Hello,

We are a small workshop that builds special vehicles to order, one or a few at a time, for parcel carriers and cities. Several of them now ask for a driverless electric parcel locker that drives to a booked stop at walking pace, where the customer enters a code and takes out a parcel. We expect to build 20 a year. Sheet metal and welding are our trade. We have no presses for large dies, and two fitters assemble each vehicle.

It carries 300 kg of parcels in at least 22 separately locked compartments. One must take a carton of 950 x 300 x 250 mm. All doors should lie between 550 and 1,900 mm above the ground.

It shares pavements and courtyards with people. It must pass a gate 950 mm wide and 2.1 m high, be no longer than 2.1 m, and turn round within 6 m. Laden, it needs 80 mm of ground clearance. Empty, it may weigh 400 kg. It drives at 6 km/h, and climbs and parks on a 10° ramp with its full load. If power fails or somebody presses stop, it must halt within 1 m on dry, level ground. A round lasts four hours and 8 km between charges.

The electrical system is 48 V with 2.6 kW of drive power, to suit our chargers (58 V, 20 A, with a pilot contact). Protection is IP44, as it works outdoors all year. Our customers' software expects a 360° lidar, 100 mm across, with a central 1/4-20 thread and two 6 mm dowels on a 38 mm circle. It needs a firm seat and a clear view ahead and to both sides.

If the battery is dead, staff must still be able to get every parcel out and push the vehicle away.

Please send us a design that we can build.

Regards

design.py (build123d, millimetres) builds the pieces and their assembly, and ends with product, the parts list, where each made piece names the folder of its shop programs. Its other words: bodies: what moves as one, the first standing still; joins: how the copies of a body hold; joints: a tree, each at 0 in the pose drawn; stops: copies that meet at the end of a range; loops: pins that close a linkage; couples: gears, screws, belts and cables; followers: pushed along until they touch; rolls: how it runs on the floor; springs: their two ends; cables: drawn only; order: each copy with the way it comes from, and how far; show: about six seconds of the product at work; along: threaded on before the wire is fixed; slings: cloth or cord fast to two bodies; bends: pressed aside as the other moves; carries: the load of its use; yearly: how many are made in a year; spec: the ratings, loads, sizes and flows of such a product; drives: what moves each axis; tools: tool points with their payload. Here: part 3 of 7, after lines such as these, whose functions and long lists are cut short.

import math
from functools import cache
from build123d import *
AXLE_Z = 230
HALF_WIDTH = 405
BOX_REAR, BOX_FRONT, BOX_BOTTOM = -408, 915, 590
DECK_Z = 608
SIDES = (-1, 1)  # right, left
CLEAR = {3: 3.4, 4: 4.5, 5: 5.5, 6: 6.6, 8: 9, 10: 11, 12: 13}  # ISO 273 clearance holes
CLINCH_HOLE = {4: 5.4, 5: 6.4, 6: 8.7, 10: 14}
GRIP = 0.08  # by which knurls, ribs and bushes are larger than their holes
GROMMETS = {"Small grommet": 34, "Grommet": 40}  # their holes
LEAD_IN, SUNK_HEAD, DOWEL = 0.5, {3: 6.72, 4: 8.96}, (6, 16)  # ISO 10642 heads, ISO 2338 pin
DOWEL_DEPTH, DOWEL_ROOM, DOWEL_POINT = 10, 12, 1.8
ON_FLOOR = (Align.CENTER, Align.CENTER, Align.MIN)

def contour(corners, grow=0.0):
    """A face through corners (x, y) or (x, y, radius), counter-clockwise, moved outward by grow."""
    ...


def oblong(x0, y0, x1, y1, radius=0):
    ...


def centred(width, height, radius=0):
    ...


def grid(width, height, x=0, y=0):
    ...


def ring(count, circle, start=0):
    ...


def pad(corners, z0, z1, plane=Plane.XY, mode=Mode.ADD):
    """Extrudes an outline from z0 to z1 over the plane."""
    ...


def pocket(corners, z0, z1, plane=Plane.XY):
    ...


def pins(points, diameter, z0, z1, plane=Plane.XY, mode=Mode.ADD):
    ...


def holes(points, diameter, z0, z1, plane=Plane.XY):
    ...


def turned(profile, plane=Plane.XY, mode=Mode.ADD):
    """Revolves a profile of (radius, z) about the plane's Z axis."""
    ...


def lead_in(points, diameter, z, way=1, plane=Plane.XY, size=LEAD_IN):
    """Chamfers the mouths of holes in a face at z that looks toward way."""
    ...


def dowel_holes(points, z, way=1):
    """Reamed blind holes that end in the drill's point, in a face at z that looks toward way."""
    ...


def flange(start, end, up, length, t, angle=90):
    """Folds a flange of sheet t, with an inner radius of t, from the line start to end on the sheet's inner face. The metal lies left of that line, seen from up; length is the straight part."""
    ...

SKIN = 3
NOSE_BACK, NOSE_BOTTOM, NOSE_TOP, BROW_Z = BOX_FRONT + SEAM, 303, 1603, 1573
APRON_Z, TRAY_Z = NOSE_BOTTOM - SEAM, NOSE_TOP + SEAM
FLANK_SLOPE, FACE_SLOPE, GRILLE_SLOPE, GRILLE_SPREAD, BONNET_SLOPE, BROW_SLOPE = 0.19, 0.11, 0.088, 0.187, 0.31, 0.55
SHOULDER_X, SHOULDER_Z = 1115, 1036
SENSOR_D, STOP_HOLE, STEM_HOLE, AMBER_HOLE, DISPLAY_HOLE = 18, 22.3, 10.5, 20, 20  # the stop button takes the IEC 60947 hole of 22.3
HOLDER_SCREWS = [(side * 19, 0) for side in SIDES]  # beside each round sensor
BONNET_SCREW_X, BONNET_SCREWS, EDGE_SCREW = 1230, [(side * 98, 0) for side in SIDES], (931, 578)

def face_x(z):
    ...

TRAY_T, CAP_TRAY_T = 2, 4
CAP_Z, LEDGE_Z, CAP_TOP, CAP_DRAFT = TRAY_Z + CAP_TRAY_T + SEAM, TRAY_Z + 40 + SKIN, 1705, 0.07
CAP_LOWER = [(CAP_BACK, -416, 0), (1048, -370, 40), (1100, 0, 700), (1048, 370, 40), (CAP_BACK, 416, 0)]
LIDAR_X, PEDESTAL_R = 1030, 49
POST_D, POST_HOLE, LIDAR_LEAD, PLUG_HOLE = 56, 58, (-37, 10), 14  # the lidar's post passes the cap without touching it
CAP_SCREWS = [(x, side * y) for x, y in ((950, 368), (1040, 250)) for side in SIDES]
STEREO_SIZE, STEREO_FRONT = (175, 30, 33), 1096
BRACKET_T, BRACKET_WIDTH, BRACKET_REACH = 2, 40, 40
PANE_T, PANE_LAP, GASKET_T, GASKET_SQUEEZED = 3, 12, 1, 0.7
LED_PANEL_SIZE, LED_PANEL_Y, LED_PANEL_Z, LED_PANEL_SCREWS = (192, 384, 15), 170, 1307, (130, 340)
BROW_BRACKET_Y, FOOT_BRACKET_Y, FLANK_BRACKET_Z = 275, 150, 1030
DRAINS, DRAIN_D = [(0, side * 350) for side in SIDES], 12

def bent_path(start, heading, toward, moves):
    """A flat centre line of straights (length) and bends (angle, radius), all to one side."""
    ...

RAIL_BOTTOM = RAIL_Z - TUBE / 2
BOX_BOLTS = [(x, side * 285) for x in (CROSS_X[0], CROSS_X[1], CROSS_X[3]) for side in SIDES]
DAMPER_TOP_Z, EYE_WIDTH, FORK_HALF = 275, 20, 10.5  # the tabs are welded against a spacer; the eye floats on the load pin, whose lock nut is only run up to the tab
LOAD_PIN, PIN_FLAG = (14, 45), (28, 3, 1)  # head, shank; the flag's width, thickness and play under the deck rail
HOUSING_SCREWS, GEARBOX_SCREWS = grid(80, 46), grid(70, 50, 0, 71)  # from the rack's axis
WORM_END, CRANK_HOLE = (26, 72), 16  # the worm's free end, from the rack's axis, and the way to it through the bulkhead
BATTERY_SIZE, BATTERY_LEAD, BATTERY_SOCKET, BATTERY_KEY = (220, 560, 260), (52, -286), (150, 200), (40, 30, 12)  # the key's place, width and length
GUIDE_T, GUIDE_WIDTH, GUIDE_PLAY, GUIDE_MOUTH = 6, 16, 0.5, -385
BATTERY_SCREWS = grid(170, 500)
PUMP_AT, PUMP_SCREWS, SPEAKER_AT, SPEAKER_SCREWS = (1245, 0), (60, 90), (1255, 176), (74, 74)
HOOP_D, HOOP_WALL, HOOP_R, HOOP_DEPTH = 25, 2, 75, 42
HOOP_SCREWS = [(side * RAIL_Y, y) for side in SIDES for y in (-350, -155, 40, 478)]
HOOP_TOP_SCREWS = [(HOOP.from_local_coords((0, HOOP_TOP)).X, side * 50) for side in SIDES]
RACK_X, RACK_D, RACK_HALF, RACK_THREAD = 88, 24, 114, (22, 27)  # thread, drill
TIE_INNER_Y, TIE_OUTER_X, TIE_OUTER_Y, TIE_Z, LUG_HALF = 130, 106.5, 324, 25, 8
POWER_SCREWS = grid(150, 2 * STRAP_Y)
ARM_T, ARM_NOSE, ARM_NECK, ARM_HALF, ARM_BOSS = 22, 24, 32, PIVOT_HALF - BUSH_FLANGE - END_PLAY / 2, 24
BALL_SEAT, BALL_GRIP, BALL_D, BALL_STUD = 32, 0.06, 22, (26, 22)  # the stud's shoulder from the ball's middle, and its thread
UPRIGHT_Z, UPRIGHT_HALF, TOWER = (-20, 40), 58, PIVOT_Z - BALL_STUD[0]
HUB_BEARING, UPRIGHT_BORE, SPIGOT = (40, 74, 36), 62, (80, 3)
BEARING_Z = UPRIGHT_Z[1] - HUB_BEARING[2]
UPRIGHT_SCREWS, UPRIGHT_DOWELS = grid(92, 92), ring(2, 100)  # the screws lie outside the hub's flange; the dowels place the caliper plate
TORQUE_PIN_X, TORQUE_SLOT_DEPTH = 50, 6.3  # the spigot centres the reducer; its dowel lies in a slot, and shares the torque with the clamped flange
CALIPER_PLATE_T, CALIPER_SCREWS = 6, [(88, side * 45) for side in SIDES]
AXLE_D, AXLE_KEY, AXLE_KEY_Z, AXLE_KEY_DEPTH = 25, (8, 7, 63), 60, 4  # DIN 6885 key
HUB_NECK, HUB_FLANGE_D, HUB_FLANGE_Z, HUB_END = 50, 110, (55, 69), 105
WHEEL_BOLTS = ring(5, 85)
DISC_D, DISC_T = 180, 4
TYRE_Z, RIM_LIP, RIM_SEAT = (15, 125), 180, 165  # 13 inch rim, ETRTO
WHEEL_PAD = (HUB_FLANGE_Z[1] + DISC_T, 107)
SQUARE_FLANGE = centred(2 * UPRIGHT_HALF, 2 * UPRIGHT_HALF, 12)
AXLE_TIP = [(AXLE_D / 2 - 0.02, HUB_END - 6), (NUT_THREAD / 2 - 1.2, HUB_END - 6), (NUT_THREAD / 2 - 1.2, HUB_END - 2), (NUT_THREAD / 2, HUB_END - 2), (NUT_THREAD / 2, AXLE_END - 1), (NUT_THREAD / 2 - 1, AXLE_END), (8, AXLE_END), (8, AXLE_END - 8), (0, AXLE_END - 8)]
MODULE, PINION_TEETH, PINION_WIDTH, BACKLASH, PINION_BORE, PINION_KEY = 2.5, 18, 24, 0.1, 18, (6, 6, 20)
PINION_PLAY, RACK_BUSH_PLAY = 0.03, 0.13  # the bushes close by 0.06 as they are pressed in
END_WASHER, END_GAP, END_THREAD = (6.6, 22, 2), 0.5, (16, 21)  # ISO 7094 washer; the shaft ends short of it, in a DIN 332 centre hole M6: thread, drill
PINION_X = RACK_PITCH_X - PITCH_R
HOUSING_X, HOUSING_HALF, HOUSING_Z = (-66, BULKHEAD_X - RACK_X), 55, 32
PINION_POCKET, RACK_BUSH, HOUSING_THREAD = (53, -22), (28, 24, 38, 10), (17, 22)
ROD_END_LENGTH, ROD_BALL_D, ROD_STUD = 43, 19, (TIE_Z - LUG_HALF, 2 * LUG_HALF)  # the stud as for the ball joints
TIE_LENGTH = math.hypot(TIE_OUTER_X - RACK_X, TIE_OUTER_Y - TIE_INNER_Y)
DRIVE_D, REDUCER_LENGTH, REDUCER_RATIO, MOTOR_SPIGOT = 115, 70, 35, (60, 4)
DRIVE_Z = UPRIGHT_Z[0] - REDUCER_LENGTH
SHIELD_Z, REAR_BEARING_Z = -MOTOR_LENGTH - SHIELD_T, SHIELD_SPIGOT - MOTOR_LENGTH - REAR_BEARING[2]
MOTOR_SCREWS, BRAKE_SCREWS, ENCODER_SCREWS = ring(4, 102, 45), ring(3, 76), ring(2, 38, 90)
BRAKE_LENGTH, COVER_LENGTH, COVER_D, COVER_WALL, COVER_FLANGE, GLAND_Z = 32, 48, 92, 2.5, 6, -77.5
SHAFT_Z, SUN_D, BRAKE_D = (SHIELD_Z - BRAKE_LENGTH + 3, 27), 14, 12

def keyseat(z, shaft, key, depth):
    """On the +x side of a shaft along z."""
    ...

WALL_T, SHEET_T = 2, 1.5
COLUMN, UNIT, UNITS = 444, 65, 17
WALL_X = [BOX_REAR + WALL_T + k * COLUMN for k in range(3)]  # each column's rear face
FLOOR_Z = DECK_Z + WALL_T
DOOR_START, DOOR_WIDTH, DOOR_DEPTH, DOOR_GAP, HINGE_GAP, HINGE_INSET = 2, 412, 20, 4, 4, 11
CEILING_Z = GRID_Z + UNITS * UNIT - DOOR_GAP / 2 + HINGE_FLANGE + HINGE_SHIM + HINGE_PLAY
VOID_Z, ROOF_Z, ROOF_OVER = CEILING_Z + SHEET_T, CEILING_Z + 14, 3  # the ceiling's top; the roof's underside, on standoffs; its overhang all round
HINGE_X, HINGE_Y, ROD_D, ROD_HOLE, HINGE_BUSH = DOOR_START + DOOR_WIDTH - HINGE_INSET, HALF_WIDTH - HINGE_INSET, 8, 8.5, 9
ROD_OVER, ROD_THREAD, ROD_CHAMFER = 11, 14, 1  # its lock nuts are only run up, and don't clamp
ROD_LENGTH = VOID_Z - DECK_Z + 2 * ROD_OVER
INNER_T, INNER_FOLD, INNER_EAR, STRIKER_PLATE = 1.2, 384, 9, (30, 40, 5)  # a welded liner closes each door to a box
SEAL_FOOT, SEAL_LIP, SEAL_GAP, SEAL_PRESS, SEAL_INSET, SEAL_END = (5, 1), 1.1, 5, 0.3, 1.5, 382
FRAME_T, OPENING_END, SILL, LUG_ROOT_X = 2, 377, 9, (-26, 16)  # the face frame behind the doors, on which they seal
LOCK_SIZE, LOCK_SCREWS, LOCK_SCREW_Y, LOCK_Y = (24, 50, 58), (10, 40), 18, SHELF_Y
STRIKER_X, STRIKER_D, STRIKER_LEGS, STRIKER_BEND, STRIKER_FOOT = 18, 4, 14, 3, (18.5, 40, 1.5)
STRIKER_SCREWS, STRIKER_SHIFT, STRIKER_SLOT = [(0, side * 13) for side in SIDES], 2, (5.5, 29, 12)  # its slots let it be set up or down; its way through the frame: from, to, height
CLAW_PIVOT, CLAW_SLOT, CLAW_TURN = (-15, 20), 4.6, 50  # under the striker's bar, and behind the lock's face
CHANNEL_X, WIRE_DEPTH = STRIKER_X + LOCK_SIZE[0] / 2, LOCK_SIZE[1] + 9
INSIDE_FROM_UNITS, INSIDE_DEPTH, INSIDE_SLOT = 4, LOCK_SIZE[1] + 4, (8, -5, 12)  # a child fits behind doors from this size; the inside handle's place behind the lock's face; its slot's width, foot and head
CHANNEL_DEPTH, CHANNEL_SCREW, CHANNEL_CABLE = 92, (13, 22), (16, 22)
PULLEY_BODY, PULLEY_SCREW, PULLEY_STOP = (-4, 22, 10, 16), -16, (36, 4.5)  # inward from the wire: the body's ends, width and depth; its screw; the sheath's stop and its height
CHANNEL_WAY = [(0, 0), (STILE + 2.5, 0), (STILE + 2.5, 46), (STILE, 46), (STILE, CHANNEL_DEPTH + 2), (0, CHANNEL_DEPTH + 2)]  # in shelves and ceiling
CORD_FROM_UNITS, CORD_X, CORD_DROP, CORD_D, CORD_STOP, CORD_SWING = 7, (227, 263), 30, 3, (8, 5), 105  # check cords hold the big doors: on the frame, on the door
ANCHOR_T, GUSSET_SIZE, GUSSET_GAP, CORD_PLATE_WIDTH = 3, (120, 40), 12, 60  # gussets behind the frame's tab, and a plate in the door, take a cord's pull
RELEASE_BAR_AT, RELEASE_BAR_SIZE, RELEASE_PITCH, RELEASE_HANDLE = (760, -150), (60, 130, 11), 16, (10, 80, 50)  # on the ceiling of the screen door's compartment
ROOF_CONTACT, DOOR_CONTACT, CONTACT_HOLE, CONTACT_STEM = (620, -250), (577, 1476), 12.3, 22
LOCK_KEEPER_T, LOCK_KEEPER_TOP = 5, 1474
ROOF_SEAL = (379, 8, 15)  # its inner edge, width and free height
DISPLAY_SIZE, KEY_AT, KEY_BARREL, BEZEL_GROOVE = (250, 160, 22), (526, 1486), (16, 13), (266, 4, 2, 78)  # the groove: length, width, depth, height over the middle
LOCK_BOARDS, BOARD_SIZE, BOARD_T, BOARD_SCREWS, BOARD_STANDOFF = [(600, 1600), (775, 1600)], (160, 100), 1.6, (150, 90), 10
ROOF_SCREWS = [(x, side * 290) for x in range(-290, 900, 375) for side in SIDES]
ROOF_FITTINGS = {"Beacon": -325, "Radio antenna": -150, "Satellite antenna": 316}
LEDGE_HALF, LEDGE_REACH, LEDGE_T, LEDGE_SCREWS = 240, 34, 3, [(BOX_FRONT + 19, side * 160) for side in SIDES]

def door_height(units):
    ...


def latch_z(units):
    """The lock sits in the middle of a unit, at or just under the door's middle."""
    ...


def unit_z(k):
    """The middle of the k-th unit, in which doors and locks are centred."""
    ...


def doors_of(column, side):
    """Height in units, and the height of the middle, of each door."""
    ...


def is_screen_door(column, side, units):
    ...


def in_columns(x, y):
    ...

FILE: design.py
def make_locker_floor():
    t, half = WALL_T, HALF_WIDTH - 2 * WALL_T
    with BuildPart() as floor:
        pad(oblong(WALL_X[0], -half, BOX_FRONT, half), 0, t)
        flange((WALL_X[0], half, 0), (BOX_FRONT, half, 0), (0, 0, -1), DECK_Z - BOX_BOTTOM - t, t)
        flange((BOX_FRONT, -half, 0), (WALL_X[0], -half, 0), (0, 0, -1), DECK_Z - BOX_BOTTOM - t, t)
        holes(BOX_BOLTS, CLINCH_HOLE[10], 0, t)
        holes(in_columns(HINGE_X, HINGE_Y), ROD_HOLE, 0, t)
        holes(in_columns(CHANNEL_SCREW[0], LOCK_Y - CHANNEL_SCREW[1]), CLEAR[4], 0, t)
    return floor.part


CEILING_DROP, DROP_SIZE, LOOM_HOLE = (690, 40), (124, 54, 12), 14


def make_ceiling():
    t = SHEET_T
    with BuildPart() as ceiling:
        pad(oblong(WALL_X[0], t + 0.2 - HALF_WIDTH, BOX_FRONT - t - 0.2, HALF_WIDTH - t - 0.2), 0, t)
        holes(in_columns(HINGE_X, HINGE_Y), ROD_HOLE, 0, t)
        for x, y in in_columns(0, LOCK_Y):  # the lock channels go down through these
            pocket([(x + u, y - math.copysign(v, y)) for u, v in CHANNEL_WAY], 0, t)
        holes(ROOF_SCREWS, 7.1, 0, t)
        pocket(centred(*DROP_SIZE), 0, t, Plane((*CEILING_DROP, 0)))
        pocket(centred(RELEASE_HANDLE[0] + 6, RELEASE_HANDLE[1] + 6, 3), 0, t, Plane((*RELEASE_BAR_AT, 0)))
        holes(unit_screws(RELEASE_BAR_SIZE, *RELEASE_BAR_AT), CLEAR[5], 0, t)
        holes([ROOF_CONTACT], CONTACT_HOLE, 0, t)
    return ceiling.part


def make_roof():
    """A lid on standoffs. Its edges overhang the locker and end level with the ceiling's top, so that it has to fit over nothing."""
    t, over = SHEET_T, ROOF_OVER - 2 * SHEET_T
    rear, half, front, drop = BOX_REAR - over, HALF_WIDTH + over, BOX_FRONT + over, ROOF_Z - VOID_Z - t
    with BuildPart() as roof:
        pad(oblong(rear, -half, front, half), 0, t)
        for start, end in (((rear, half), (front, half)), ((front, half), (front, -half)), ((front, -half), (rear, -half)), ((rear, -half), (rear, half))):
            flange((*start, 0), (*end, 0), (0, 0, -1), drop, t)
        holes(ROOF_SCREWS, CLEAR[6], 0, t)  # wide, under sealing washers
        holes([(x, 0) for x in ROOF_FITTINGS.values()], 12.3, 0, t)
    return roof.part


def make_head_ledge():
    """Its top lies on z = 0; welded to the front wall, it ties the sensors' head to the locker."""
    t = LEDGE_T
    with BuildPart() as ledge:
        pad([(2 * t, -LEDGE_HALF), (LEDGE_REACH, -LEDGE_HALF, 5), (LEDGE_REACH, LEDGE_HALF, 5), (2 * t, LEDGE_HALF)], -t, 0)
        flange((2 * t, -LEDGE_HALF, -t), (2 * t, LEDGE_HALF, -t), (0, 0, -1), LEDGE_REACH - 2 * t, t)
        holes([(x - BOX_FRONT, y) for x, y in LEDGE_SCREWS], CLEAR[6], -t, 0)
    return ledge.part


def lock_channel(units, side, column):
    """Its inner face lies on z = 0, with the locks above it; x runs inward from the doors, y along it from its middle. Its top tab fills the ceiling's opening, which holds that end."""
    t, half, depth, reach = SHEET_T, (CEILING_Z - FLOOR_Z) / 2, CHANNEL_DEPTH - SHEET_T, CHANNEL_X - SHEET_T - 0.5
    foot, top, wide = -side * (half - 2 * t), side * (half - t), depth - 2
    low, high = sorted((foot, top))
    with BuildPart() as channel:
        pad([(0, low), (wide, low), (wide, low + 2), (depth, low + 2), (depth, high - 2), (wide, high - 2), (wide, high), (0, high)], -t, 0)
        flange((0, low, 0), (wide, low, 0), (0, 0, 1), reach, t)
        flange((wide, high, 0), (0, high, 0), (0, 0, 1), reach, t)
        flange((depth, low + 2, 0), (depth, high - 2, 0), (0, 0, 1), reach, t)
        pad(oblong(wide, t, depth + 2 * t, t + reach), *sorted((-side * half, -side * (half + t))), Plane.XZ)
        holes([(x, side * (unit_z(k) + LOCK_SCREW_Y - FLOOR_Z - half)) for x in LOCK_SCREWS for k in units], CLEAR[4], -t, 0)
        for size, z in doors_of(column, side):
            if size >= INSIDE_FROM_UNITS and not is_screen_door(column, side, size):  # for the inside handle
                way, *ends = INSIDE_SLOT
                y0, y1 = sorted(side * (z + latch_z(size) + rise - FLOOR_Z - half) for rise in ends)
                pocket(oblong(INSIDE_DEPTH - way / 2, y0, INSIDE_DEPTH + way / 2, y1, 2), -t, 0)
        holes([(CHANNEL_SCREW[1], CHANNEL_X - CHANNEL_SCREW[0])], CLINCH_HOLE[4], -foot, side * half, Plane.XZ)
        tab, (start, end, width, _) = (-top, -side * (half + t)), PULLEY_BODY
        holes([(CHANNEL_CABLE[1], CHANNEL_X - CHANNEL_CABLE[0])], LOOM_HOLE, *tab, Plane.XZ)
        wire = Plane(Plane.XZ.location * Pos(WIRE_DEPTH, CHANNEL_X - STRIKER_X))
        holes([(PULLEY_SCREW, 0)], CLINCH_HOLE[4], *tab, wire)
        pocket(oblong(start - 0.2, -width / 2 - 0.2, end + 0.2, width / 2 + 0.2, 0.5), *sorted(tab), wire)
    return channel.part


def make_right_lock_channel(column=0):
    return lock_channel(range(UNITS), -1, column)


def make_right_front_lock_channel():
    return make_right_lock_channel(2)


def make_left_lock_channel(column=0):
    return lock_channel([k * UNITS / 4 - 0.5 for k in (1, 2, 3)], 1, column)


def make_left_front_lock_channel():
    return make_left_lock_channel(2)


def make_inside_release():
    """Its fork snaps onto a lock's lever, whose middle is the origin; z runs into the compartment, y up. Its head covers the channel's slot, at rest and lifted. Its stroke isn't drawn"""
    face = CHANNEL_X - STRIKER_X + SHEET_T
    with BuildPart() as handle:
        pad(centred(6, 8), -3, face + 1)
        pocket(centred(8, 3), -4, 3)
        pad(oblong(-9, -40, 9, 15, 5), face + 0.3, face + 10)
    return handle.part


def make_hinge_rod():
    with BuildPart() as rod:
        turned([(0, -ROD_LENGTH), (ROD_D / 2 - ROD_CHAMFER, -ROD_LENGTH), (ROD_D / 2, ROD_CHAMFER - ROD_LENGTH), (ROD_D / 2, -ROD_CHAMFER), (ROD_D / 2 - ROD_CHAMFER, 0), (0, 0)])
    return rod.part


# ---------------------------------------------------------------- carriers of the electrics
POWER_TRAY_SIZE, POWER_FLANGE = (218, 720), 28
POWER_UNITS = {  # size, and the places of its copies on the power tray
    "Servo drive": ((92, 150, 48), [(-52, -220), (-52, 220), (52, 220)]), "Converter 24 V": ((80, 150, 42), [(-52, 0)]), "Converter 12 V": ((80, 110, 36), [(52, 65)]),
    "Contactor": ((64, 84, 66), [(52, -70)]), "Main fuse": ((48, 110, 40), [(52, -205)]), "Charge relay": ((56, 50, 36), [(-40, -110)])}
NOSE_UNITS = {"Computer": ((240, 160, 78), [(0, -240)]), "Safety relay": ((100, 80, 46), [(-110, -110)]), "Cellular router": ((100, 84, 32), [(110, -110)])}
CONTROLLER_AT, EQUIPMENT_Y, EQUIPMENT_HALF, EQUIPMENT_FLANGES = (0, -10), (-375, 492), 272, (20, 14)  # at the sides, at the top
PLUG_PITCH, PLUG_ROW = 12, 40
CASE_SIZE, CASE_DEPTH, CASE_FLOOR, CASE_SCREWS = (184, 116, 8), 30, 3, (175, 88)  # the controller's splash cover
CASE_ROOM, CASE_THREAD = (BOARD_SIZE[0] + 6, BOARD_SIZE[1] + 6, 6), (10, 13)
ENTRY_SLOT, ENTRY_HOLES = (138, 14, 6), (4, 4, 4, 5, 4, 4, 7, 5, 4, 4, 4)
ENTRY_AT = [(0, side * PLUG_ROW) for side in SIDES]
NOSE_PLUG_AT, NOSE_PLUG_D, JUNCTION_SIZE = (-155, -235), 32, (220, 72, 36)
LED_PANEL_AT = [(side * LED_PANEL_Y, (LED_PANEL_Z - SHOULDER_Z) * math.hypot(1, FACE_SLOPE)) for side in SIDES]
EQUIPMENT_CABLE_HOLES = [(0, -110), (0, -350), *[(x - math.copysign(30, x), y) for x, y in LED_PANEL_AT]]
BROW_X = face_x(TRAY_Z) - SKIN - BROW_SLOPE * (TRAY_Z - BROW_Z + SKIN * BROW_SLOPE / 2)
BROW_SCREWS = [(BROW_X - BRACKET_REACH, side * BROW_BRACKET_Y) for side in SIDES]
STEREO_SCREWS = [(STEREO_FRONT - STEREO_SIZE[2] / 2 - 4, side * 18) for side in SIDES]
TRAY_CABLE_HOLE = (970, 0)
LIDAR_GASKET, LIDAR_Z = (88, 3), CAP_TOP + 2  # the foam's diameter and thickness; the lidar squeezes it
POST_HEIGHT, POST_BORE, POST_CROWN, POST_THREAD = LIDAR_Z - TRAY_Z - CAP_TRAY_T, 20, 4, (14, 17)
POST_SCREWS, POST_DOWELS, POST_SCREW_HOLE = ring(3, 38), ring(2, 38, 90), 6.8


def unit_screws(size, x=0, y=0):
    return grid(size[0] - 16, size[1] - 16, x, y)[::3]


def make_power_tray():
    """Its flanges run the long way, from strap to strap."""
    t, (x, y) = TRAY_T, (POWER_TRAY_SIZE[0] / 2 - 2 * TRAY_T, POWER_TRAY_SIZE[1] / 2)
    with BuildPart() as tray:
        pad(oblong(-x, -y, x, y), 0, t)
        flange((x, -y, t), (x, y, t), (0, 0, 1), POWER_FLANGE - 2 * t, t)
        flange((-x, y, t), (-x, -y, t), (0, 0, 1), POWER_FLANGE - 2 * t, t)
        holes(POWER_SCREWS, CLEAR[6], 0, t)
        holes([p for size, places in POWER_UNITS.values() for at in places for p in unit_screws(size, *at)], CLEAR[5], 0, t)
        holes([BATTERY_LEAD], GROMMETS["Small grommet"], 0, t)
    return tray.part


def make_equipment_plate():
    """Screwed to the hoop below and above the eyes' panels; its sides fold back and its top forward, so that they can't swing."""
    t, half, (low, high), (sides, top) = TRAY_T, EQUIPMENT_HALF - 2 * TRAY_T, EQUIPMENT_Y, EQUIPMENT_FLANGES
    with BuildPart() as plate:
        pad(oblong(-half, low, half, high), 0, t)
        flange((half, high, 0), (half, low, 0), (0, 0, -1), sides - 2 * t, t)
        flange((-half, low, 0), (-half, high, 0), (0, 0, -1), sides - 2 * t, t)
        flange((half - 2 * t, high, t), (2 * t - half, high, t), (0, 0, 1), top - 2 * t, t)
        holes(HOOP_SCREWS, CLEAR[6], 0, TRAY_T)
        holes([p for size, places in NOSE_UNITS.values() for at in places for p in unit_screws(size, *at)], CLEAR[5], 0, TRAY_T)
        holes([p for at in LED_PANEL_AT for p in grid(*LED_PANEL_SCREWS, *at)], CLEAR[4], 0, TRAY_T)
        holes(grid(*BOARD_SCREWS, *CONTROLLER_AT), 4.2, 0, TRAY_T)
        holes(grid(*CASE_SCREWS, *CONTROLLER_AT), CLEAR[4], 0, TRAY_T)
        holes(EQUIPMENT_CABLE_HOLES, GROMMETS["Grommet"], 0, TRAY_T)
        holes([NOSE_PLUG_AT], NOSE_PLUG_D + 0.3, 0, TRAY_T)
    return plate.part


def make_controller_cover():
    """Its rim lies on z = 0."""
    with BuildPart() as cover:
        pad(centred(*CASE_SIZE), 0, CASE_DEPTH)
        pocket(centred(*CASE_ROOM), 0, CASE_DEPTH - CASE_FLOOR)
        for at in ENTRY_AT:
            pocket(centred(*ENTRY_SLOT), 0, CASE_DEPTH, Plane((*at, 0)))
        holes(grid(*CASE_SCREWS), 4, 0, CASE_THREAD[0])
        holes(grid(*CASE_SCREWS), 3.3, 0, CASE_THREAD[1])
    return cover.part


def make_cover_gasket():
    with BuildPart() as gasket:
        pad(centred(*CASE_SIZE), 0, GASKET_T)
        pocket(centred(*CASE_ROOM), 0, GASKET_T)
        holes(grid(*CASE_SCREWS), CLEAR[4], 0, GASKET_T)
    return gasket.part


TRAY_SUNK = {4: [(LIDAR_X + x, y) for x, y in POST_SCREWS], 3: STEREO_SCREWS}  # flush below, where the nose slides in


def make_cap_tray():
    t = CAP_TRAY_T
    with BuildPart() as tray:
        extrude(contour([(BOX_FRONT - 1, 1 - HALF_WIDTH), *CAP_LOWER[1:-1], (BOX_FRONT - 1, HALF_WIDTH - 1)], -1), amount=t)
        holes(BROW_SCREWS, CLEAR[6], 0, t)
        holes(HOOP_TOP_SCREWS + LEDGE_SCREWS, CLINCH_HOLE[6], 0, t)
        holes(CAP_SCREWS, 7.1, 0, t)
        holes([TRAY_CABLE_HOLE], GROMMETS["Small grommet"], 0, t)
        holes([(LIDAR_X, 0)], POST_BORE - 2, 0, t)
        for d, places in TRAY_SUNK.items():
            holes(places, CLEAR[d], 0, t)
            lead_in(places, CLEAR[d], 0, -1, size=(SUNK_HEAD[d] - CLEAR[d]) / 2)
    return tray.part


def make_lidar_post():
    """Stands on the cap tray and carries the lidar, whose heading two dowels keep."""
    r, top = POST_D / 2, POST_HEIGHT
    with BuildPart() as post:
        turned([(POST_BORE / 2, 0), (r, 0), (r, top - LEAD_IN), (r - LEAD_IN, top), (POST_SCREW_HOLE / 2, top), (POST_SCREW_HOLE / 2, top - POST_CROWN), (POST_BORE / 2, top - POST_CROWN)])
        holes(POST_SCREWS, 4, 0, POST_THREAD[0])
        holes(POST_SCREWS, 3.3, 0, POST_THREAD[1])
        lead_in(POST_SCREWS, 4, 0, -1)
        dowel_holes(POST_DOWELS, top)
    return post.part


def make_lidar_gasket():
    with BuildPart() as gasket:
        turned(oblong(POST_D / 2, 0, LIDAR_GASKET[0] / 2, LIDAR_GASKET[1]))
        holes([(LIDAR_LEAD[0], 0)], 6, 0, LIDAR_GASKET[1])
    return gasket.part

def circuit_board():
    with BuildPart() as board:
        pad(centred(*BOARD_SIZE), 0, BOARD_T)
        holes(grid(*BOARD_SCREWS), 3.2, 0, BOARD_T)
    return board.part


def make_lock_board():
    return circuit_board()


def make_controller_board():
    return circuit_board()


# ---------------------------------------------------------------- standard parts
CAP_HEAD = {3: (5.5, 2.5), 4: (7, 3), 5: (8.5, 4), 6: (10, 5), 8: (13, 6), 10: (16, 8)}  # ISO 4762: head, key
BUTTON_HEAD = {3: (5.7, 1.65, 2), 4: (7.6, 2.2, 2.5), 5: (9.5, 2.75, 3), 6: (10.5, 3.3, 4)}  # ISO 7380: head, height, key
CLINCH_BODY = {4: (7.9, 2), 5: (8.7, 2), 6: (11, 4), 10: (17.4, 7.5)}


def hexagon(flats, z0, z1, plane=Plane.XY, mode=Mode.ADD):
    pad(ring(6, flats / math.cos(math.pi / 6)), z0, z1, plane, mode)


def round_part(profile):
    with BuildPart() as part:
        turned(profile)
    return part.part


def sleeve(bore, outside, z0, z1):
    return round_part(oblong(bore / 2, z0, outside / 2, z1))


def cap_screw(d, length):
    head, key = CAP_HEAD[d]
    with BuildPart() as screw:
        turned([(0, -length), (0.4 * d, -length), (d / 2, 0.1 * d - length), (d / 2, 0), (head / 2, 0), (head / 2, 0.9 * d), (head / 2 - 0.1 * d, d), (0, d)])
        hexagon(key, 0.45 * d, d, mode=Mode.SUBTRACT)
    return screw.part


def button_screw(d, length):
    head, height, key = BUTTON_HEAD[d]
    with BuildPart() as screw:
        turned([(0, -length), (0.4 * d, -length), (d / 2, 0.1 * d - length), (d / 2, 0), (head / 2, 0), (head / 2, 0.15 * height), (0.22 * head + 0.6, height), (0, height)])
        hexagon(key, 0.4 * height, height, mode=Mode.SUBTRACT)
    return screw.part


def sunk_screw(d, length):
    head = SUNK_HEAD[d] / 2
    with BuildPart() as screw:
        turned([(0, -length), (0.4 * d, -length), (d / 2, 0.1 * d - length), (d / 2, d / 2 - head), (head, 0), (0, 0)])
        hexagon(BUTTON_HEAD[d][2], -0.4 * d, 0, mode=Mode.SUBTRACT)
    return screw.part


def make_dowel():
    r, length = DOWEL[0] / 2 + 0.006, DOWEL[1]  # m6
    return round_part([(0, 0), (r - 0.3, 0), (r, 0.6), (r, length - 0.6), (r - 0.3, length), (0, length)])


def make_load_pin():
    """The damper's top bolt; its gauges weigh the wheel's load along x, and their lead leaves through its head. Its flag stands under the deck rail, clear of the tab's weld, and keeps it from turning."""
    (head, length), (width, t, play), seat = LOAD_PIN, PIN_FLAG, 6
    top = RAIL_BOTTOM - AXLE_Z - DAMPER_TOP_Z - play
    with BuildPart() as pin:
        turned([(0, -length), (3.2, -length), (4, 0.8 - length), (4, 0), (5, 0), (5, head), (0, head)])
        hexagon(13, 0, seat)
        pad([(-8, -8, 4), (top, -width / 2, 1), (top, width / 2, 1), (-8, 8, 4)], seat, seat + t)
    return pin.part


SADDLE_T = 3


def make_saddle_washer():
    """The hoop lies along x, under z = 0."""
    with BuildPart() as washer:
        turned(oblong(3.2, -2, 8, SADDLE_T))
        holes([(0, -HOOP_D / 2)], HOOP_D, -10, 10, Plane.YZ)
    return washer.part


def nut(d, flats, height, collar=0):
    with BuildPart() as body:
        hexagon(flats, 0, height)
        if collar:
            pins([(0, 0)], 0.92 * flats, height, collar)
        holes([(0, 0)], d, 0, height + collar)
    return body.part


def clinch_nut(d):
    (body, height), knurl = CLINCH_BODY[d], (CLINCH_HOLE[d] + GRIP) / 2
    return round_part([(d / 2, -0.9), (knurl, -0.9), (knurl, 0), (body / 2, 0), (body / 2, height), (d / 2, height)])


def make_stud():
    knurl = (6 + GRIP) / 2
    return round_part([(0, 0), (knurl, 0), (knurl, 2), (3, 2), (3, 16), (0, 16)])


def flanged_bush(bore, outside, length, rim, thick, grip=GRIP):
    """The flange stands on z = 0."""
    tight = (outside + grip) / 2
    return round_part([(bore / 2, -length), (tight - 0.3, -length), (tight, 0.6 - length), (tight, 0), (rim / 2, 0), (rim / 2, thick), (bore / 2, thick)])


def grommet(hole, t=TRAY_T):
    r = hole / 2
    return round_part([(r - 2.5, -2), (r + 2, -2), (r + 2, 0), (r, 0), (r, t), (r + 2, t), (r + 2, t + 2), (r - 2.5, t + 2)])


def edge_grommet(corners):
    """Lines an opening in the locker's sheet, which lies on z = 0."""
    with BuildPart() as lining:
        extrude(Plane.XY.offset(-1) * contour(corners, 0.8), amount=1)
        pad(corners, 0, SHEET_T)
        extrude(Plane.XY.offset(SHEET_T) * contour(corners, 1.5), amount=1)
        extrude(Plane.XY.offset(-1) * contour(corners, -1.2), amount=SHEET_T + 2, mode=Mode.SUBTRACT)
    return lining.part


def make_drain_valve():
    """Its slit isn't drawn"""
    r = DRAIN_D / 2
    return round_part([(r, 0), (r + 7, 0), (r + 7, 1.5), (r + 1.2, 1.5), (1.2, 14), (0, 14), (0, 12.5)])


def make_cable_entry():
    """Its flange lies on z = 0, and its lip snaps in behind the cover's floor. It is slit from one end, and is closed round leads that are already plugged."""
    with BuildPart() as strip:
        extrude(contour(centred(*ENTRY_SLOT), 2), amount=2)
        pad(centred(*ENTRY_SLOT), -CASE_FLOOR, 0)
        extrude(Plane.XY.offset(-CASE_FLOOR) * contour(centred(*ENTRY_SLOT), 0.8), amount=-1)
        for k, d in enumerate(ENTRY_HOLES):
            holes([((k - 5) * PLUG_PITCH, 0)], d, -CASE_FLOOR - 1, 2)
        pocket(oblong(-5 * PLUG_PITCH, -0.05, ENTRY_SLOT[0], 0.05), -CASE_FLOOR - 1, 2)
    return strip.part


def key(width, height, length):
    """It lies along z, on a floor at x = 0."""
    with BuildPart() as bar:
        pad(centred(width, length, width / 2), 0, height, Plane.YZ)
    return bar.part


def bearing_ring(size, inner):
    bore, outside, width = size
    split_at = bore + 0.32 * (outside - bore)
    return sleeve(bore, split_at, 0, width) if inner else sleeve(split_at + 0.1, outside, 0, width)


def ball_stud(diameter, thread, flats, stud):
    """Its origin is the ball's middle; it is screwed in by its hexagon, turning in its socket."""
    shoulder, length = stud
    with BuildPart() as pin:
        Sphere(diameter / 2)
        turned([(0, -shoulder - length), (thread / 2 - 1, -shoulder - length), (thread / 2, 1 - shoulder - length), (thread / 2, 0), (0, 0)])
        hexagon(flats, -shoulder, 6 - shoulder)
    return pin.part


def socket_room(diameter, mouth):
    """Takes a ball, and lets its stud tilt by 15 degrees."""
    Sphere(diameter / 2 + 0.04, mode=Mode.SUBTRACT)
    turned([(0, -mouth), (0.4 * diameter + 0.3 * (mouth - 0.3 * diameter), -mouth), (0.4 * diameter, -0.3 * diameter), (0, -0.3 * diameter)], mode=Mode.SUBTRACT)


def boot(rim, mouth, thread, stud):
    """From its socket's mouth to the stud, just over the hexagon."""
    r, low = thread / 2, 6.2 - stud[0]
    return round_part([(r, low), (rim - 4, low), (rim, -mouth - 2), (rim, -mouth), (rim - 1.5, -mouth), (rim - 1.5, -mouth - 1.5), (rim - 4.5, low + 1.2), (r, low + 1.2)])


BALL_MOUTH, ROD_MOUTH = ARM_T / 2 + 3, 7


def make_ball_ring():
    """Its flange lies under the arm, so that the spring's load presses it home."""
    r, half = BALL_SEAT / 2, ARM_T / 2
    with BuildPart() as housing:
        turned([(0, -BALL_MOUTH), (r + 2.5, -BALL_MOUTH), (r + 2.5, -half), (r, -half), (r, half - 1), (r - 3, half + 3), (0, half + 3)])
        socket_room(BALL_D, BALL_MOUTH)
    return housing.part


def make_rod_end():
    with BuildPart() as housing:
        turned([(0, -ROD_MOUTH), (14, -ROD_MOUTH), (14, 12, 4), (0, 12)])
        turned([(0, 11), (5.2, 11), (6.5, 17), (7.5, ROD_END_LENGTH - 7), (0, ROD_END_LENGTH - 7)], Plane.YZ)
        hexagon(17, ROD_END_LENGTH - 7, ROD_END_LENGTH, Plane.YZ)
        socket_room(ROD_BALL_D, ROD_MOUTH)
        holes([(0, 0)], 10, ROD_END_LENGTH - 21, ROD_END_LENGTH, Plane.YZ)
    return housing.part


TIE_BALL_D, TIE_ROD_D, TIE_THREAD = 20, 12, (TIE_LENGTH - ROD_END_LENGTH - 20, TIE_LENGTH - ROD_END_LENGTH + 15)
SOCKET_BACK, SOCKET_STEM = RACK_HALF - TIE_INNER_Y, 18
BELLOWS_Y, BELLOWS_LENGTH, BELLOWS_FOLDS, BELLOWS_WALL = HOUSING_HALF + 2, 140, 9, 2.5
FOLD_DEPTH, FOLD_WALL = 10, 4  # both along the radius
BELLOWS_CUFFS, CUFF_GROOVE = (8, 7), (10, 8)  # the cuffs' lengths, on the bush and on the rod; the rod's groove: diameter, width
CUFF_GROOVE_Z = (BELLOWS_Y + BELLOWS_LENGTH - BELLOWS_CUFFS[1] / 2 - TIE_INNER_Y) * TIE_LENGTH / (TIE_OUTER_Y - TIE_INNER_Y)
CLAMP_BORE, CLAMP_BAND, CLAMP_EAR = 41.8, (7, 0.6), (6, 3)  # the wide cuff's ear clamp, pinched shut
BUSH_GROOVE = (5, 0.8)  # width, depth


def make_tie_rod_socket():
    """Its origin is the ball's middle. Its back ends the rack's travel against the bush."""
    with BuildPart() as socket:
        turned([(0, SOCKET_BACK - SOCKET_STEM), (6, SOCKET_BACK - SOCKET_STEM), (6, SOCKET_BACK), (16, SOCKET_BACK), (16, 2), (12, 6), (0, 6)])
        Sphere(TIE_BALL_D / 2 + 0.04, mode=Mode.SUBTRACT)
        for side in SIDES:
            pocket(oblong(-20, side * 18 - 3, 20, side * 18 + 3), SOCKET_BACK + 4, 6)
    return socket.part


def make_tie_rod():
    """It turns in its socket, and in the bellows' cuff, to set the toe."""
    start, end = TIE_THREAD
    with BuildPart() as rod:
        Sphere(TIE_BALL_D / 2)
        turned([(0, 0), (5, 0), (5, 18), (TIE_ROD_D / 2, 24), (TIE_ROD_D / 2, start), (5, start), (5, end), (0, end)])
        turned(oblong(CUFF_GROOVE[0] / 2, -CUFF_GROOVE[1] / 2, TIE_ROD_D, CUFF_GROOVE[1] / 2, 0.5), Plane.XY.offset(CUFF_GROOVE_Z), Mode.SUBTRACT)
        for side in SIDES:
            pocket(oblong(-10, side * 7 - 2, 10, side * 7 + 2), start - 14, start - 4)
    return rod.part


def make_bellows():
    """From the rack's bush at z = 0 to the tie rod, which slants toward +x; the wide cuff is clamped, and the narrow one is stretched into the rod's groove."""
    wide, narrow, pitch = RACK_BUSH[2] / 2 - 0.5, CUFF_GROOVE[0] / 2 - 0.5, 12
    cuff, folds = [(wide, 0), (wide, BELLOWS_CUFFS[0])], [(wide + 2 + FOLD_DEPTH * (k % 2), 12 + k * pitch / 2) for k in range(2 * BELLOWS_FOLDS + 1)]
    inside, outside = cuff + folds, [(r + BELLOWS_WALL, z) for r, z in cuff] + [(r + FOLD_WALL, z) for r, z in folds]
    aside = lambda z: (z + BELLOWS_Y - TIE_INNER_Y) * (TIE_OUTER_X - RACK_X) / (TIE_OUTER_Y - TIE_INNER_Y)
    neck = [(0, *inside[-1]), *[(aside(z), narrow, z) for z in (BELLOWS_LENGTH - 7, BELLOWS_LENGTH)]]
    with BuildPart() as bellows:
        turned(outside + inside[::-1])
        for grow, mode in ((BELLOWS_WALL, Mode.ADD), (0, Mode.SUBTRACT)):
            loft([Face(Wire.make_circle(r + grow, Plane((x, 0, z)))) for x, r, z in neck], ruled=True, mode=mode)
    return bellows.part


def make_ear_clamp():
    """Its ear stands toward +x."""
    (width, t), (ear, height), r = CLAMP_BAND, CLAMP_EAR, CLAMP_BORE / 2
    with BuildPart() as clamp:
        pins([(0, 0)], CLAMP_BORE + 2 * t, -width / 2, width / 2)
        pad(oblong(0, -ear / 2, r + t + height, ear / 2, 2 * t), -width / 2, width / 2)
        pocket(oblong(r + t, t - ear / 2, r + height, ear / 2 - t, t), -width / 2, width / 2)
        holes([(0, 0)], CLAMP_BORE, -width / 2, width / 2)
    return clamp.part


def make_rack_bush():
    """Its two grooves lie over and under the rack, clear of the teeth's thrust, and let the air pass from one bellows to the other."""
    (width, depth), (_, length, _, thick) = BUSH_GROOVE, RACK_BUSH
    plain = flanged_bush(RACK_D + RACK_BUSH_PLAY, *RACK_BUSH)
    with BuildPart() as bush:
        add(plain)
        pocket(centred(width, RACK_D + 2 * depth, depth / 2), -length, thick)
    return bush.part


def make_gland(d=16, reach=5):
    with BuildPart() as gland:
        turned([(0, -reach), (d / 2, -reach), (d / 2, 0), (0.55 * d, 0), (0.55 * d, 16), (0.4 * d, 20), (0, 20)])
        hexagon(d + 4, 0, 4)
        holes([(0, 0)], {12: 5, 16: 10, 20: 14}[d], -reach, 20)
    return gland.part


ADJUSTER_LENGTH = 14


def make_cable_adjuster():
    with BuildPart() as adjuster:
        turned([(1, -7), (3, -7), (3, 0), (4, 0), (4, ADJUSTER_LENGTH), (2.5, ADJUSTER_LENGTH), (2.5, 6), (1, 6)])
        turned(oblong(3, 0, 4.5, 3))
    return adjuster.part


# ---------------------------------------------------------------- bought running gear
SPOKE_TURN = 80
RIM_Z = (TYRE_Z[0] + 8, TYRE_Z[1] - 8)


def make_wheel():
    """Five forked spokes in a 13 inch rim."""
    (inner, outer), face, back = RIM_Z, WHEEL_PAD[1], WHEEL_PAD[1] - 12
    window = [(50, 0, 16), (104, -42, 30), (152, -52), (165, 0), (152, 52), (104, 42, 30)]
    fork = [(98, 0, 4), (160, -33), (160, 33)]
    with BuildPart() as wheel:
        turned([(HUB_NECK / 2, WHEEL_PAD[0]), (54, WHEEL_PAD[0]), (58, back, 3), (153, back), (153, face + 2), (70, face), (HUB_NECK / 2, face - 4)])
        extrude(Sketch([Rot(0, 0, 72 * k + turn) * Pos(0, 0, back - 1) * contour(c) for k in range(5) for turn, c in ((36, window), (0, fork))]), amount=20, dir=(0, 0, 1), mode=Mode.SUBTRACT)
        turned([(159, inner), (RIM_LIP, inner), (RIM_LIP, inner + 5), (RIM_SEAT, inner + 5), (RIM_SEAT, inner + 22), (154, inner + 32), (154, outer - 32), (RIM_SEAT, outer - 22), (RIM_SEAT, outer - 5), (RIM_LIP, outer - 5),
                (RIM_LIP, outer, 2), (160, outer), (150, outer - 16), (149, inner + 30), (159, inner + 19)])
        holes(WHEEL_BOLTS, CLEAR[8], WHEEL_PAD[0], face)
        holes(WHEEL_BOLTS, 16, face - 6, face + 5)
        pins([ring(5, 2 * 152, 36)[2]], 8, outer - 16, outer + 2)  # valve
    return wheel.part


def make_tyre():
    (inner, outer), middle, half = RIM_Z, sum(TYRE_Z) / 2, (TYRE_Z[1] - TYRE_Z[0]) / 2
    bead = (outer - inner) / 2 - 5
    wall = [(RIM_SEAT, bead), (RIM_LIP + 1, bead), (RIM_LIP + 8, half, 8), (AXLE_Z - 7, half, 22), (AXLE_Z, 16), (AXLE_Z - 4, 15), (AXLE_Z - 4, 11), (AXLE_Z, 10)]
    lining = [(AXLE_Z - 12, half - 9, 22), (RIM_LIP + 12, half - 7, 6), (RIM_LIP + 4, bead - 7), (RIM_SEAT, bead - 9)]
    section = lambda side, points: [(r, middle + side * z, *rest) for r, z, *rest in points]
    grooves = [Rot(0, 0, 12 * k + 3 * side) * Pos(AXLE_Z + 3, 0, middle + side * 37) * Rot(side * 35, 0, 0) * Solid.make_box(22, 6, 46, Plane((-11, -3, -20 - 3 * (side < 0)))) for k in range(30) for side in SIDES]
    with BuildPart() as tyre:
        turned(section(-1, wall) + section(1, wall)[::-1] + section(1, lining)[::-1] + section(-1, lining))
        add(grooves, clean=False, mode=Mode.SUBTRACT)
    return tyre.part


def make_caliper():
    """Toward +x, over the disc."""
    start, slot = UPRIGHT_Z[1] + CALIPER_PLATE_T, HUB_FLANGE_Z[1]
    with BuildPart() as caliper:
        pad([(64, -34, 6), (78, -58, 8), (98, -58, 10), (120, 0, 90), (98, 58, 10), (78, 58, 8), (64, 34, 6)], start, slot + 22)
        holes([(0, 0)], DISC_D + 6, slot - 0.5, slot + DISC_T + 0.5)
        holes(CALIPER_SCREWS, 8, start, start + 16)
    return caliper.part


def make_reducer_case():
    with BuildPart() as case:
        turned([(15.1, MOTOR_SPIGOT[1] + 1), (MOTOR_SPIGOT[0] / 2, MOTOR_SPIGOT[1] + 1), (MOTOR_SPIGOT[0] / 2, 0), (DRIVE_D / 2, 0), (DRIVE_D / 2, REDUCER_LENGTH), (SPIGOT[0] / 2 - 0.02, REDUCER_LENGTH),
                (SPIGOT[0] / 2 - 0.02, REDUCER_LENGTH + SPIGOT[1]), (27.6, REDUCER_LENGTH + SPIGOT[1]), (27.6, 30), (15.1, 30)])
        with BuildSketch(Plane.XY.offset(REDUCER_LENGTH)):
            add(contour(SQUARE_FLANGE))
            Circle(SPIGOT[0] / 2, mode=Mode.SUBTRACT)
        extrude(amount=-20)
        holes(UPRIGHT_SCREWS, 8, REDUCER_LENGTH - 20, REDUCER_LENGTH)
        holes([(-TORQUE_PIN_X, 0)], DOWEL[0], REDUCER_LENGTH - DOWEL_DEPTH, REDUCER_LENGTH)  # H7; the dowel is driven home, and the slot's floor keeps it there
        holes(MOTOR_SCREWS, 5, 0, 18)
    return case.part


def make_reducer_output():
    """The carrier with its axle, in the hub's own axes."""
    with BuildPart() as output:
        turned([(0, DRIVE_Z + 30.2), (27.5, DRIVE_Z + 30.2), (27.5, UPRIGHT_Z[0] + SPIGOT[1]), (HUB_NECK / 2, UPRIGHT_Z[0] + SPIGOT[1]), (HUB_NECK / 2, BEARING_Z), (AXLE_D / 2 - 0.02, BEARING_Z), *AXLE_TIP])
        keyseat(AXLE_KEY_Z, AXLE_D, AXLE_KEY, AXLE_KEY_DEPTH)
    return output.part


def keyed_hub(profile, bore, width, depth):
    with BuildPart() as hub:
        turned(profile)
        pocket(oblong(0, -width / 2, bore / 2 + depth, width / 2), -200, 200)
    return hub.part


def make_reducer_input():
    return keyed_hub(oblong(SUN_D / 2, 6, 15, 29.8), SUN_D, 5, 2.3)


BRAKE_DISC_Z = (SHIELD_Z - 16, SHIELD_Z - 8)


def make_motor_brake():
    """The release yoke on its back is drawn at rest, in one with it"""
    back = SHIELD_Z - BRAKE_LENGTH
    with BuildPart() as brake:
        turned([(12, back), (43, back), (43, SHIELD_Z), (12, SHIELD_Z), (12, BRAKE_DISC_Z[1] + 0.1), (33.5, BRAKE_DISC_Z[1] + 0.1), (33.5, BRAKE_DISC_Z[0] - 0.1), (12, BRAKE_DISC_Z[0] - 0.1)])
        with BuildSketch(Plane.XY.offset(back)):
            Circle(31)
            Circle(24, mode=Mode.SUBTRACT)
            Rectangle(62, 62, align=(Align.MAX, Align.CENTER), mode=Mode.INTERSECT)
        extrude(amount=-4)
        holes(BRAKE_SCREWS, CLEAR[4], back, SHIELD_Z)
        holes(ENCODER_SCREWS, 3, back, back + 8)
    return brake.part


def make_motor_brake_disc():
    low, high = BRAKE_DISC_Z
    return keyed_hub([(BRAKE_D / 2, low - 4), (11.8, low - 4), (11.8, low), (33, low), (33, high), (11.8, high), (11.8, high + 5), (BRAKE_D / 2, high + 5)], BRAKE_D, 4, 1.8)


def make_motor_encoder():
    with BuildPart() as encoder:
        Cylinder(23, 6, align=ON_FLOOR)
        holes(ENCODER_SCREWS, CLEAR[3], 0, 6)
    return encoder.part


GEARBOX_Z, OUTPUT_END = (HOUSING_Z, HOUSING_Z + 80), END_GAP - PINION_WIDTH / 2


def make_steering_gear():
    """In the rack's axes: worm case, with its motor toward -x."""
    with BuildPart() as gear:
        pad(oblong(PINION_X - 50, -50, HOUSING_X[1], 66, 6), *GEARBOX_Z)
        pad(oblong(-14, GEARBOX_Z[0], 66, GEARBOX_Z[1], 8), PINION_X - 170, PINION_X - 50, Plane.YZ)
        pins([(PINION_X, 0)], PINION_POCKET[0] - 0.05, HOUSING_Z - 3, HOUSING_Z)
        pins([(PINION_X, 0)], 40, GEARBOX_Z[1], GEARBOX_Z[1] + 18)  # absolute encoder
        holes([(PINION_X, 0)], 25.1, HOUSING_Z - 3, GEARBOX_Z[1] - 6)
        holes(GEARBOX_SCREWS, 6, HOUSING_X[1] - 14, HOUSING_X[1], Plane.YZ)
        hexagon(8, HOUSING_X[1] - 16, HOUSING_X[1], Plane(Plane.YZ.location * Pos(*WORM_END)), Mode.SUBTRACT)  # in the worm's free end
    return gear.part


def make_steering_output():
    r, shoulder = (PINION_BORE - PINION_PLAY) / 2, PINION_WIDTH / 2
    with BuildPart() as shaft:
        turned([(0, OUTPUT_END), (r - LEAD_IN, OUTPUT_END), (r, OUTPUT_END + LEAD_IN), (r, shoulder), (12.5, shoulder), (12.5, GEARBOX_Z[1] - 6.1), (0, GEARBOX_Z[1] - 6.1)])
        keyseat(0, PINION_BORE, PINION_KEY, 3.5)
        holes([(0, 0)], 6, OUTPUT_END, OUTPUT_END + END_THREAD[0])
        holes([(0, 0)], 5, OUTPUT_END, OUTPUT_END + END_THREAD[1])
    return shaft.part


# ---------------------------------------------------------------- bought electrics
CLAW_T, CLAW_HUB, CLAW_JAW, CLAW_REACH = 3, 5, 4, (10.5, 18.5, 26)  # from the pivot: the slot's root, and the tips of the holding and the closing jaw
CLAW_HALF, LOCK_MOUTH, LOCK_THROAT = CLAW_SLOT / 2 + CLAW_JAW, 10, CLAW_PIVOT[1] + CLAW_SLOT / 2
CLAW_LIFT = CLAW_PIVOT[0] + CLAW_REACH[1] + STRIKER_D / 2 + 0.1


def make_lock_case():
    """Its face lies on z = 0, with y up and its body behind; it is alike on both sides. The claw's pocket ends its turn both ways. Pawl and spring aren't drawn"""
    (width, depth, height), turn = LOCK_SIZE, math.radians(CLAW_TURN)
    front = CLAW_PIVOT[1] - CLAW_REACH[1] * math.sin(turn) - CLAW_HALF * math.cos(turn)
    with BuildPart() as case:
        pad(centred(width, height), 0, depth)
        pocket(centred(width, LOCK_MOUTH), 0, LOCK_THROAT)
        pocket(oblong(2.5 - height / 2, front, CLAW_PIVOT[0] + CLAW_REACH[2] + 2, CLAW_PIVOT[1] + CLAW_HALF), -CLAW_T / 2 - 0.1, CLAW_T / 2 + 0.1, Plane.YZ)
        pad(centred(6, 3), depth, WIRE_DEPTH + 3)  # the release lever, which trips the pawl when it is drawn up
        holes([(0, WIRE_DEPTH)], 1.6, -2, 2, Plane.XZ)
        holes([(LOCK_SCREW_Y, z) for z in LOCK_SCREWS], 4, -width / 2, width / 2, Plane.YZ)
    return case.part


def make_lock_bolt():
    """The claw, shut. Its spring turns it open when the pawl lets go; the striker's bar then passes the short jaw, meets the long one, and turns it back until the pawl drops in."""
    (root, holding, closing), slot = CLAW_REACH, CLAW_SLOT / 2
    jaw = lambda way, tip: [(-CLAW_HUB, way * CLAW_HUB, CLAW_HUB), (root, way * CLAW_HALF), (tip, way * CLAW_HALF), (tip, way * slot), (root, way * slot, STRIKER_D / 2)]
    with BuildPart() as claw:
        pad(jaw(-1, holding) + jaw(1, closing)[::-1], -CLAW_T / 2, CLAW_T / 2, Plane(Plane.YZ.location * Pos(*CLAW_PIVOT)))
    return claw.part


def make_striker():
    """A loop on a slotted foot, which stands on the door's liner at z = 0. It is drawn pushed home; its bar has 2.5 of play up, down and to each side."""
    t, start = STRIKER_FOOT[2], (-STRIKER_LEGS / 2, 0, 0)
    leg = SEAL_GAP + FRAME_T + LOCK_THROAT - STRIKER_D / 2 - STRIKER_BEND
    path = bent_path(start, (0, 0, 1), (1, 0, 0), [leg, (90, STRIKER_BEND), STRIKER_LEGS - 2 * STRIKER_BEND, (90, STRIKER_BEND), leg])
    with BuildPart() as striker:
        with BuildSketch(Plane(start)):
            Circle(STRIKER_D / 2)
        sweep(path=path)
        pad(centred(*STRIKER_FOOT[:2], 3), 0, t)
        for at in STRIKER_SCREWS:
            pocket(centred(CLEAR[4], CLEAR[4] + 2 * STRIKER_SHIFT, CLEAR[4] / 2), 0, t, Plane((*at, 0)))
    return striker.part


def make_corner_pulley():
    """Stands in a channel's top tab at z = 0. It turns the release wire inward, along x, over a sheave of 20, and stops its sheath. The sheave isn't drawn"""
    (start, end, width, depth), (stop, z) = PULLEY_BODY, PULLEY_STOP
    with BuildPart() as pulley:
        pad([(start, -depth), (end, -depth, 10), (end, 2 * z), (start, 2 * z, 8)], -width / 2, width / 2, Plane.XZ)
        pad(oblong(PULLEY_SCREW - 6, -8, end + 4, 8, 3), 0, 2)
        pins([(0, z)], 7, end, stop, Plane.YZ)
        holes([(PULLEY_SCREW, 0)], CLEAR[4], 0, 2)
    return pulley.part


def door_seal(units):
    """In its door's axes. Its thin lip stands 7 high when free, and is drawn as the frame bends it over, with 10 N a metre; it leans outward, so that wind and water press it on."""
    (width, t), half = SEAL_FOOT, door_height(units) / 2 - SEAL_INSET
    edge, tip = oblong(SEAL_INSET, -half, SEAL_END, half, width + 1), SEAL_GAP + SEAL_PRESS
    section = lambda z, inset: Plane.XY.offset(DOOR_DEPTH + z) * contour(edge, -inset)
    with BuildPart() as seal:
        loft([section(t, width - SEAL_LIP), section(tip, 0)], ruled=True)
        pad(edge, DOOR_DEPTH, DOOR_DEPTH + t)
        loft([section(0, width), section(t, width), section(tip, SEAL_LIP)], ruled=True, mode=Mode.SUBTRACT)
    return seal.part


def make_roof_seal():
    """A closed ring inside the hinge rods; it is drawn free, about z = 0."""
    inner, width, height = ROOF_SEAL
    edge = oblong(BOX_REAR, -inner - width, BOX_FRONT - 10, inner + width, width + 4)
    with BuildPart() as seal:
        extrude(contour(edge), amount=height / 2, both=True)
        extrude(contour(edge, -width), amount=height / 2, both=True, mode=Mode.SUBTRACT)
    return seal.part


def spring_tips(wire):
    """Across the hinge and inward from it: where a door spring's legs bear on the door's face and on the frame."""
    return [(-14, SHEET_T + wire / 2 - HINGE_INSET), (-14, DOOR_DEPTH + SEAL_GAP - wire / 2 - HINGE_INSET)]


def door_spring(wire, turns):
    """About the hinge rod, along z; its coils are drawn as a plain ring"""
    r, half = ROD_D / 2 + 0.75 + wire / 2, (turns + 1) * wire / 2
    with BuildPart() as spring:
        turned(oblong(r - wire / 2, -half, r + wire / 2, half))
        for end, (x, y) in zip(SIDES, spring_tips(wire)):
            a = math.atan2(y, x) - end * math.acos(r / math.hypot(x, y))
            root = Vector(r * math.cos(a), r * math.sin(a), end * (half - wire))
            leg = Vector(x, y, root.Z) - root
            pins([(0, 0)], 0.98 * wire, 0, leg.length, Plane(root, z_dir=leg))
    return spring.part


CORD_DEPTH = DOOR_DEPTH + SEAL_GAP / 2
CORD_LENGTH = (Vector(CORD_X[1] - HINGE_X, CORD_DEPTH - HINGE_INSET).rotate(Axis.Z, CORD_SWING) - Vector(CORD_X[0] - HINGE_X, CORD_DEPTH - HINGE_INSET)).length


def check_cord(side):
    """As it hangs behind the shut door: x from the column's rear face, y up from its ends, and z toward the right."""
    (frame, leaf), (d, length) = CORD_X, CORD_STOP
    r = (leaf - frame) / 2
    drop = (CORD_LENGTH - math.pi * r) / 2
    path = bent_path((frame, 0, 0), (0, -1, 0), (1, 0, 0), [drop, (90, r), (90, r), drop])
    with BuildPart() as cord:
        with BuildSketch(Plane((frame, 0, 0), z_dir=(0, -1, 0))):
            Circle(CORD_D / 2)
        sweep(path=path)
        for x, way, t in ((frame, side, FRAME_T), (leaf, -side, INNER_T + ANCHOR_T)):
            seat = SEAL_GAP / 2 + t
            pins([(x, 0)], CORD_D + 0.4, -way * (CORD_D / 2 + 0.2), way * seat)
            pins([(x, 0)], d, way * seat, way * (seat + length))
    return cord.part


CAM_Z, CAM_T, CAM_SQUARE = -DOOR_DEPTH - SEAL_GAP - FRAME_T - LOCK_KEEPER_T - 0.2, 4, 7


def make_cam_lock():
    """Its head lies on z = 0; a quarter recess ends the plug's turn."""
    d, flats = KEY_BARREL
    with BuildPart() as body:
        pins([(0, 0)], d, CAM_Z + 0.2, 0)
        pad(centred(flats, 2 * d), CAM_Z, 0, mode=Mode.INTERSECT)
        turned([(0, 0), (10.5, 0), (10.5, 2), (8, 4), (0, 4)])
        holes([(0, 0)], 10.1, CAM_Z, 4)
        pocket([(-1, 1), (-1, -7.5), (7.5, -7.5, 7), (7.5, 1)], 0, 2.2)
    return body.part


def make_cam_lock_plug():
    with BuildPart() as plug:
        pins([(0, 0)], 10, CAM_Z, 4)
        pad(oblong(-1, -7, 1, 0), 0.1, 2.1)
        pad(centred(CAM_SQUARE, CAM_SQUARE), CAM_Z - CAM_T + 0.2, CAM_Z)
        pocket(centred(1.6, 7), -12, 4)  # keyway
        holes([(0, 0)], 5, CAM_Z - CAM_T, CAM_Z + 8)
    return plug.part


def make_lock_cam():
    """Turns down behind the keeper."""
    with BuildPart() as cam:
        pad(oblong(-8, -28, 8, 8, 4), CAM_Z - CAM_T, CAM_Z)
        pocket(centred(CAM_SQUARE + 0.05, CAM_SQUARE + 0.05), CAM_Z - CAM_T, CAM_Z)
    return cam.part


def tapped_box(size, screws, d, radius=4, fins=0):
    """A boxed unit on z = 0 with tapped holes in its base."""
    width, length, height = size
    with BuildPart() as box:
        pad(centred(width, length, radius), 0, height)
        if fins:
            extrude(Sketch([Pos((k - (fins - 1) / 2) * (width - 12) / fins, 0, height - 12) * contour(centred(6, length + 2)) for k in range(fins)]), amount=12, mode=Mode.SUBTRACT)
        holes(screws, d, 0, min(2.5 * d, height - 2))
    return box.part


def unit_box(size, fins=0):
    return tapped_box(size, unit_screws(size), 5, fins=fins)


def make_battery():
    box = tapped_box(BATTERY_SIZE, BATTERY_SCREWS, 8, 10)
    with BuildPart() as battery:
        add(box)
        pad(centred(48, 28, 4), *BATTERY_SOCKET, Plane((*BATTERY_LEAD, 0)))  # keyed socket for power and CAN
        for side in SIDES:  # handles
            pad(centred(90, 28, 6), 84, 96, Plane((0, side * (BATTERY_SIZE[1] / 2 + 12), 0)))
        x, width, length = BATTERY_KEY
        pocket(centred(width + 3, 2 * length + 2), 0, GUIDE_T + 2, Plane((x, BATTERY_SIZE[1] / 2, 0)))
    return battery.part


def make_brake_pump():
    box = tapped_box((80, 112, 62), grid(*PUMP_SCREWS), 6)
    with BuildPart() as pump:
        add(box)
        pins([(0, -24)], 58, 62, 150)  # motor
        pins([(0, 32)], 44, 62, 120)  # reservoir
    return pump.part


def make_loudspeaker():
    box = tapped_box((88, 88, 12), grid(*SPEAKER_SCREWS), 4, 8)
    with BuildPart() as speaker:
        add(box)
        turned([(0, 12), (38, 12), (24, 34), (24, 46), (0, 46)])
        turned([(0, 0), (35, 0), (8, 18), (0, 18)], mode=Mode.SUBTRACT)
    return speaker.part


def stem_fitting(profile, stem, length):
    """A round fitting on z = 0 with a threaded stem through the panel."""
    return round_part([(0, -length), (stem / 2, -length), (stem / 2, 0), *profile])


def make_round_sensor():
    return stem_fitting([(11, 0), (11, 2.5, 1), (0, 2.5)], SENSOR_D, 22)


def make_sensor_holder():
    with BuildPart() as holder:
        pad([(-30, 0, 4), (0, -16, 13), (30, 0, 4), (0, 16, 13)], 0, 6)
        holes([(0, 0)], SENSOR_D, 0, 6)
        holes(HOLDER_SCREWS, 3, 0, 6)
    return holder.part


JUNCTION_MIDDLE = 8 - JUNCTION_SIZE[1] / 2


def make_junction_box():
    """It hangs by its front edge, where the origin lies."""
    with BuildPart() as box:
        pad(centred(*JUNCTION_SIZE[:2], 6), 0, JUNCTION_SIZE[2], Plane((0, JUNCTION_MIDDLE, 0)))
        holes(BONNET_SCREWS, 5, 0, 12)
    return box.part


def make_release_bar():
    """Its closed head lies on the ceiling at z = 0, and stops the six sheaths; its handle hangs below. Its stroke isn't drawn"""
    box, (t, width, drop) = unit_box(RELEASE_BAR_SIZE), RELEASE_HANDLE
    with BuildPart() as bar:
        add(box)
        pad(centred(t, width, 4), -drop, 0)
        pocket(centred(t, width - 16), 8 - drop, -12)
    return bar.part


def make_security_screw():
    """Pliers slip off its cone, and only the operator's key fits its three holes."""
    with BuildPart() as screw:
        turned([(0, -12), (2, -12), (2.5, -11.5), (2.5, 0), (5.5, 0), (5.5, 0.6), (3.8, 3.5), (0, 3.5)])
        holes(ring(3, 4.4), 2, 1, 3.5)
    return screw.part


RELEASE_LENGTH = 48
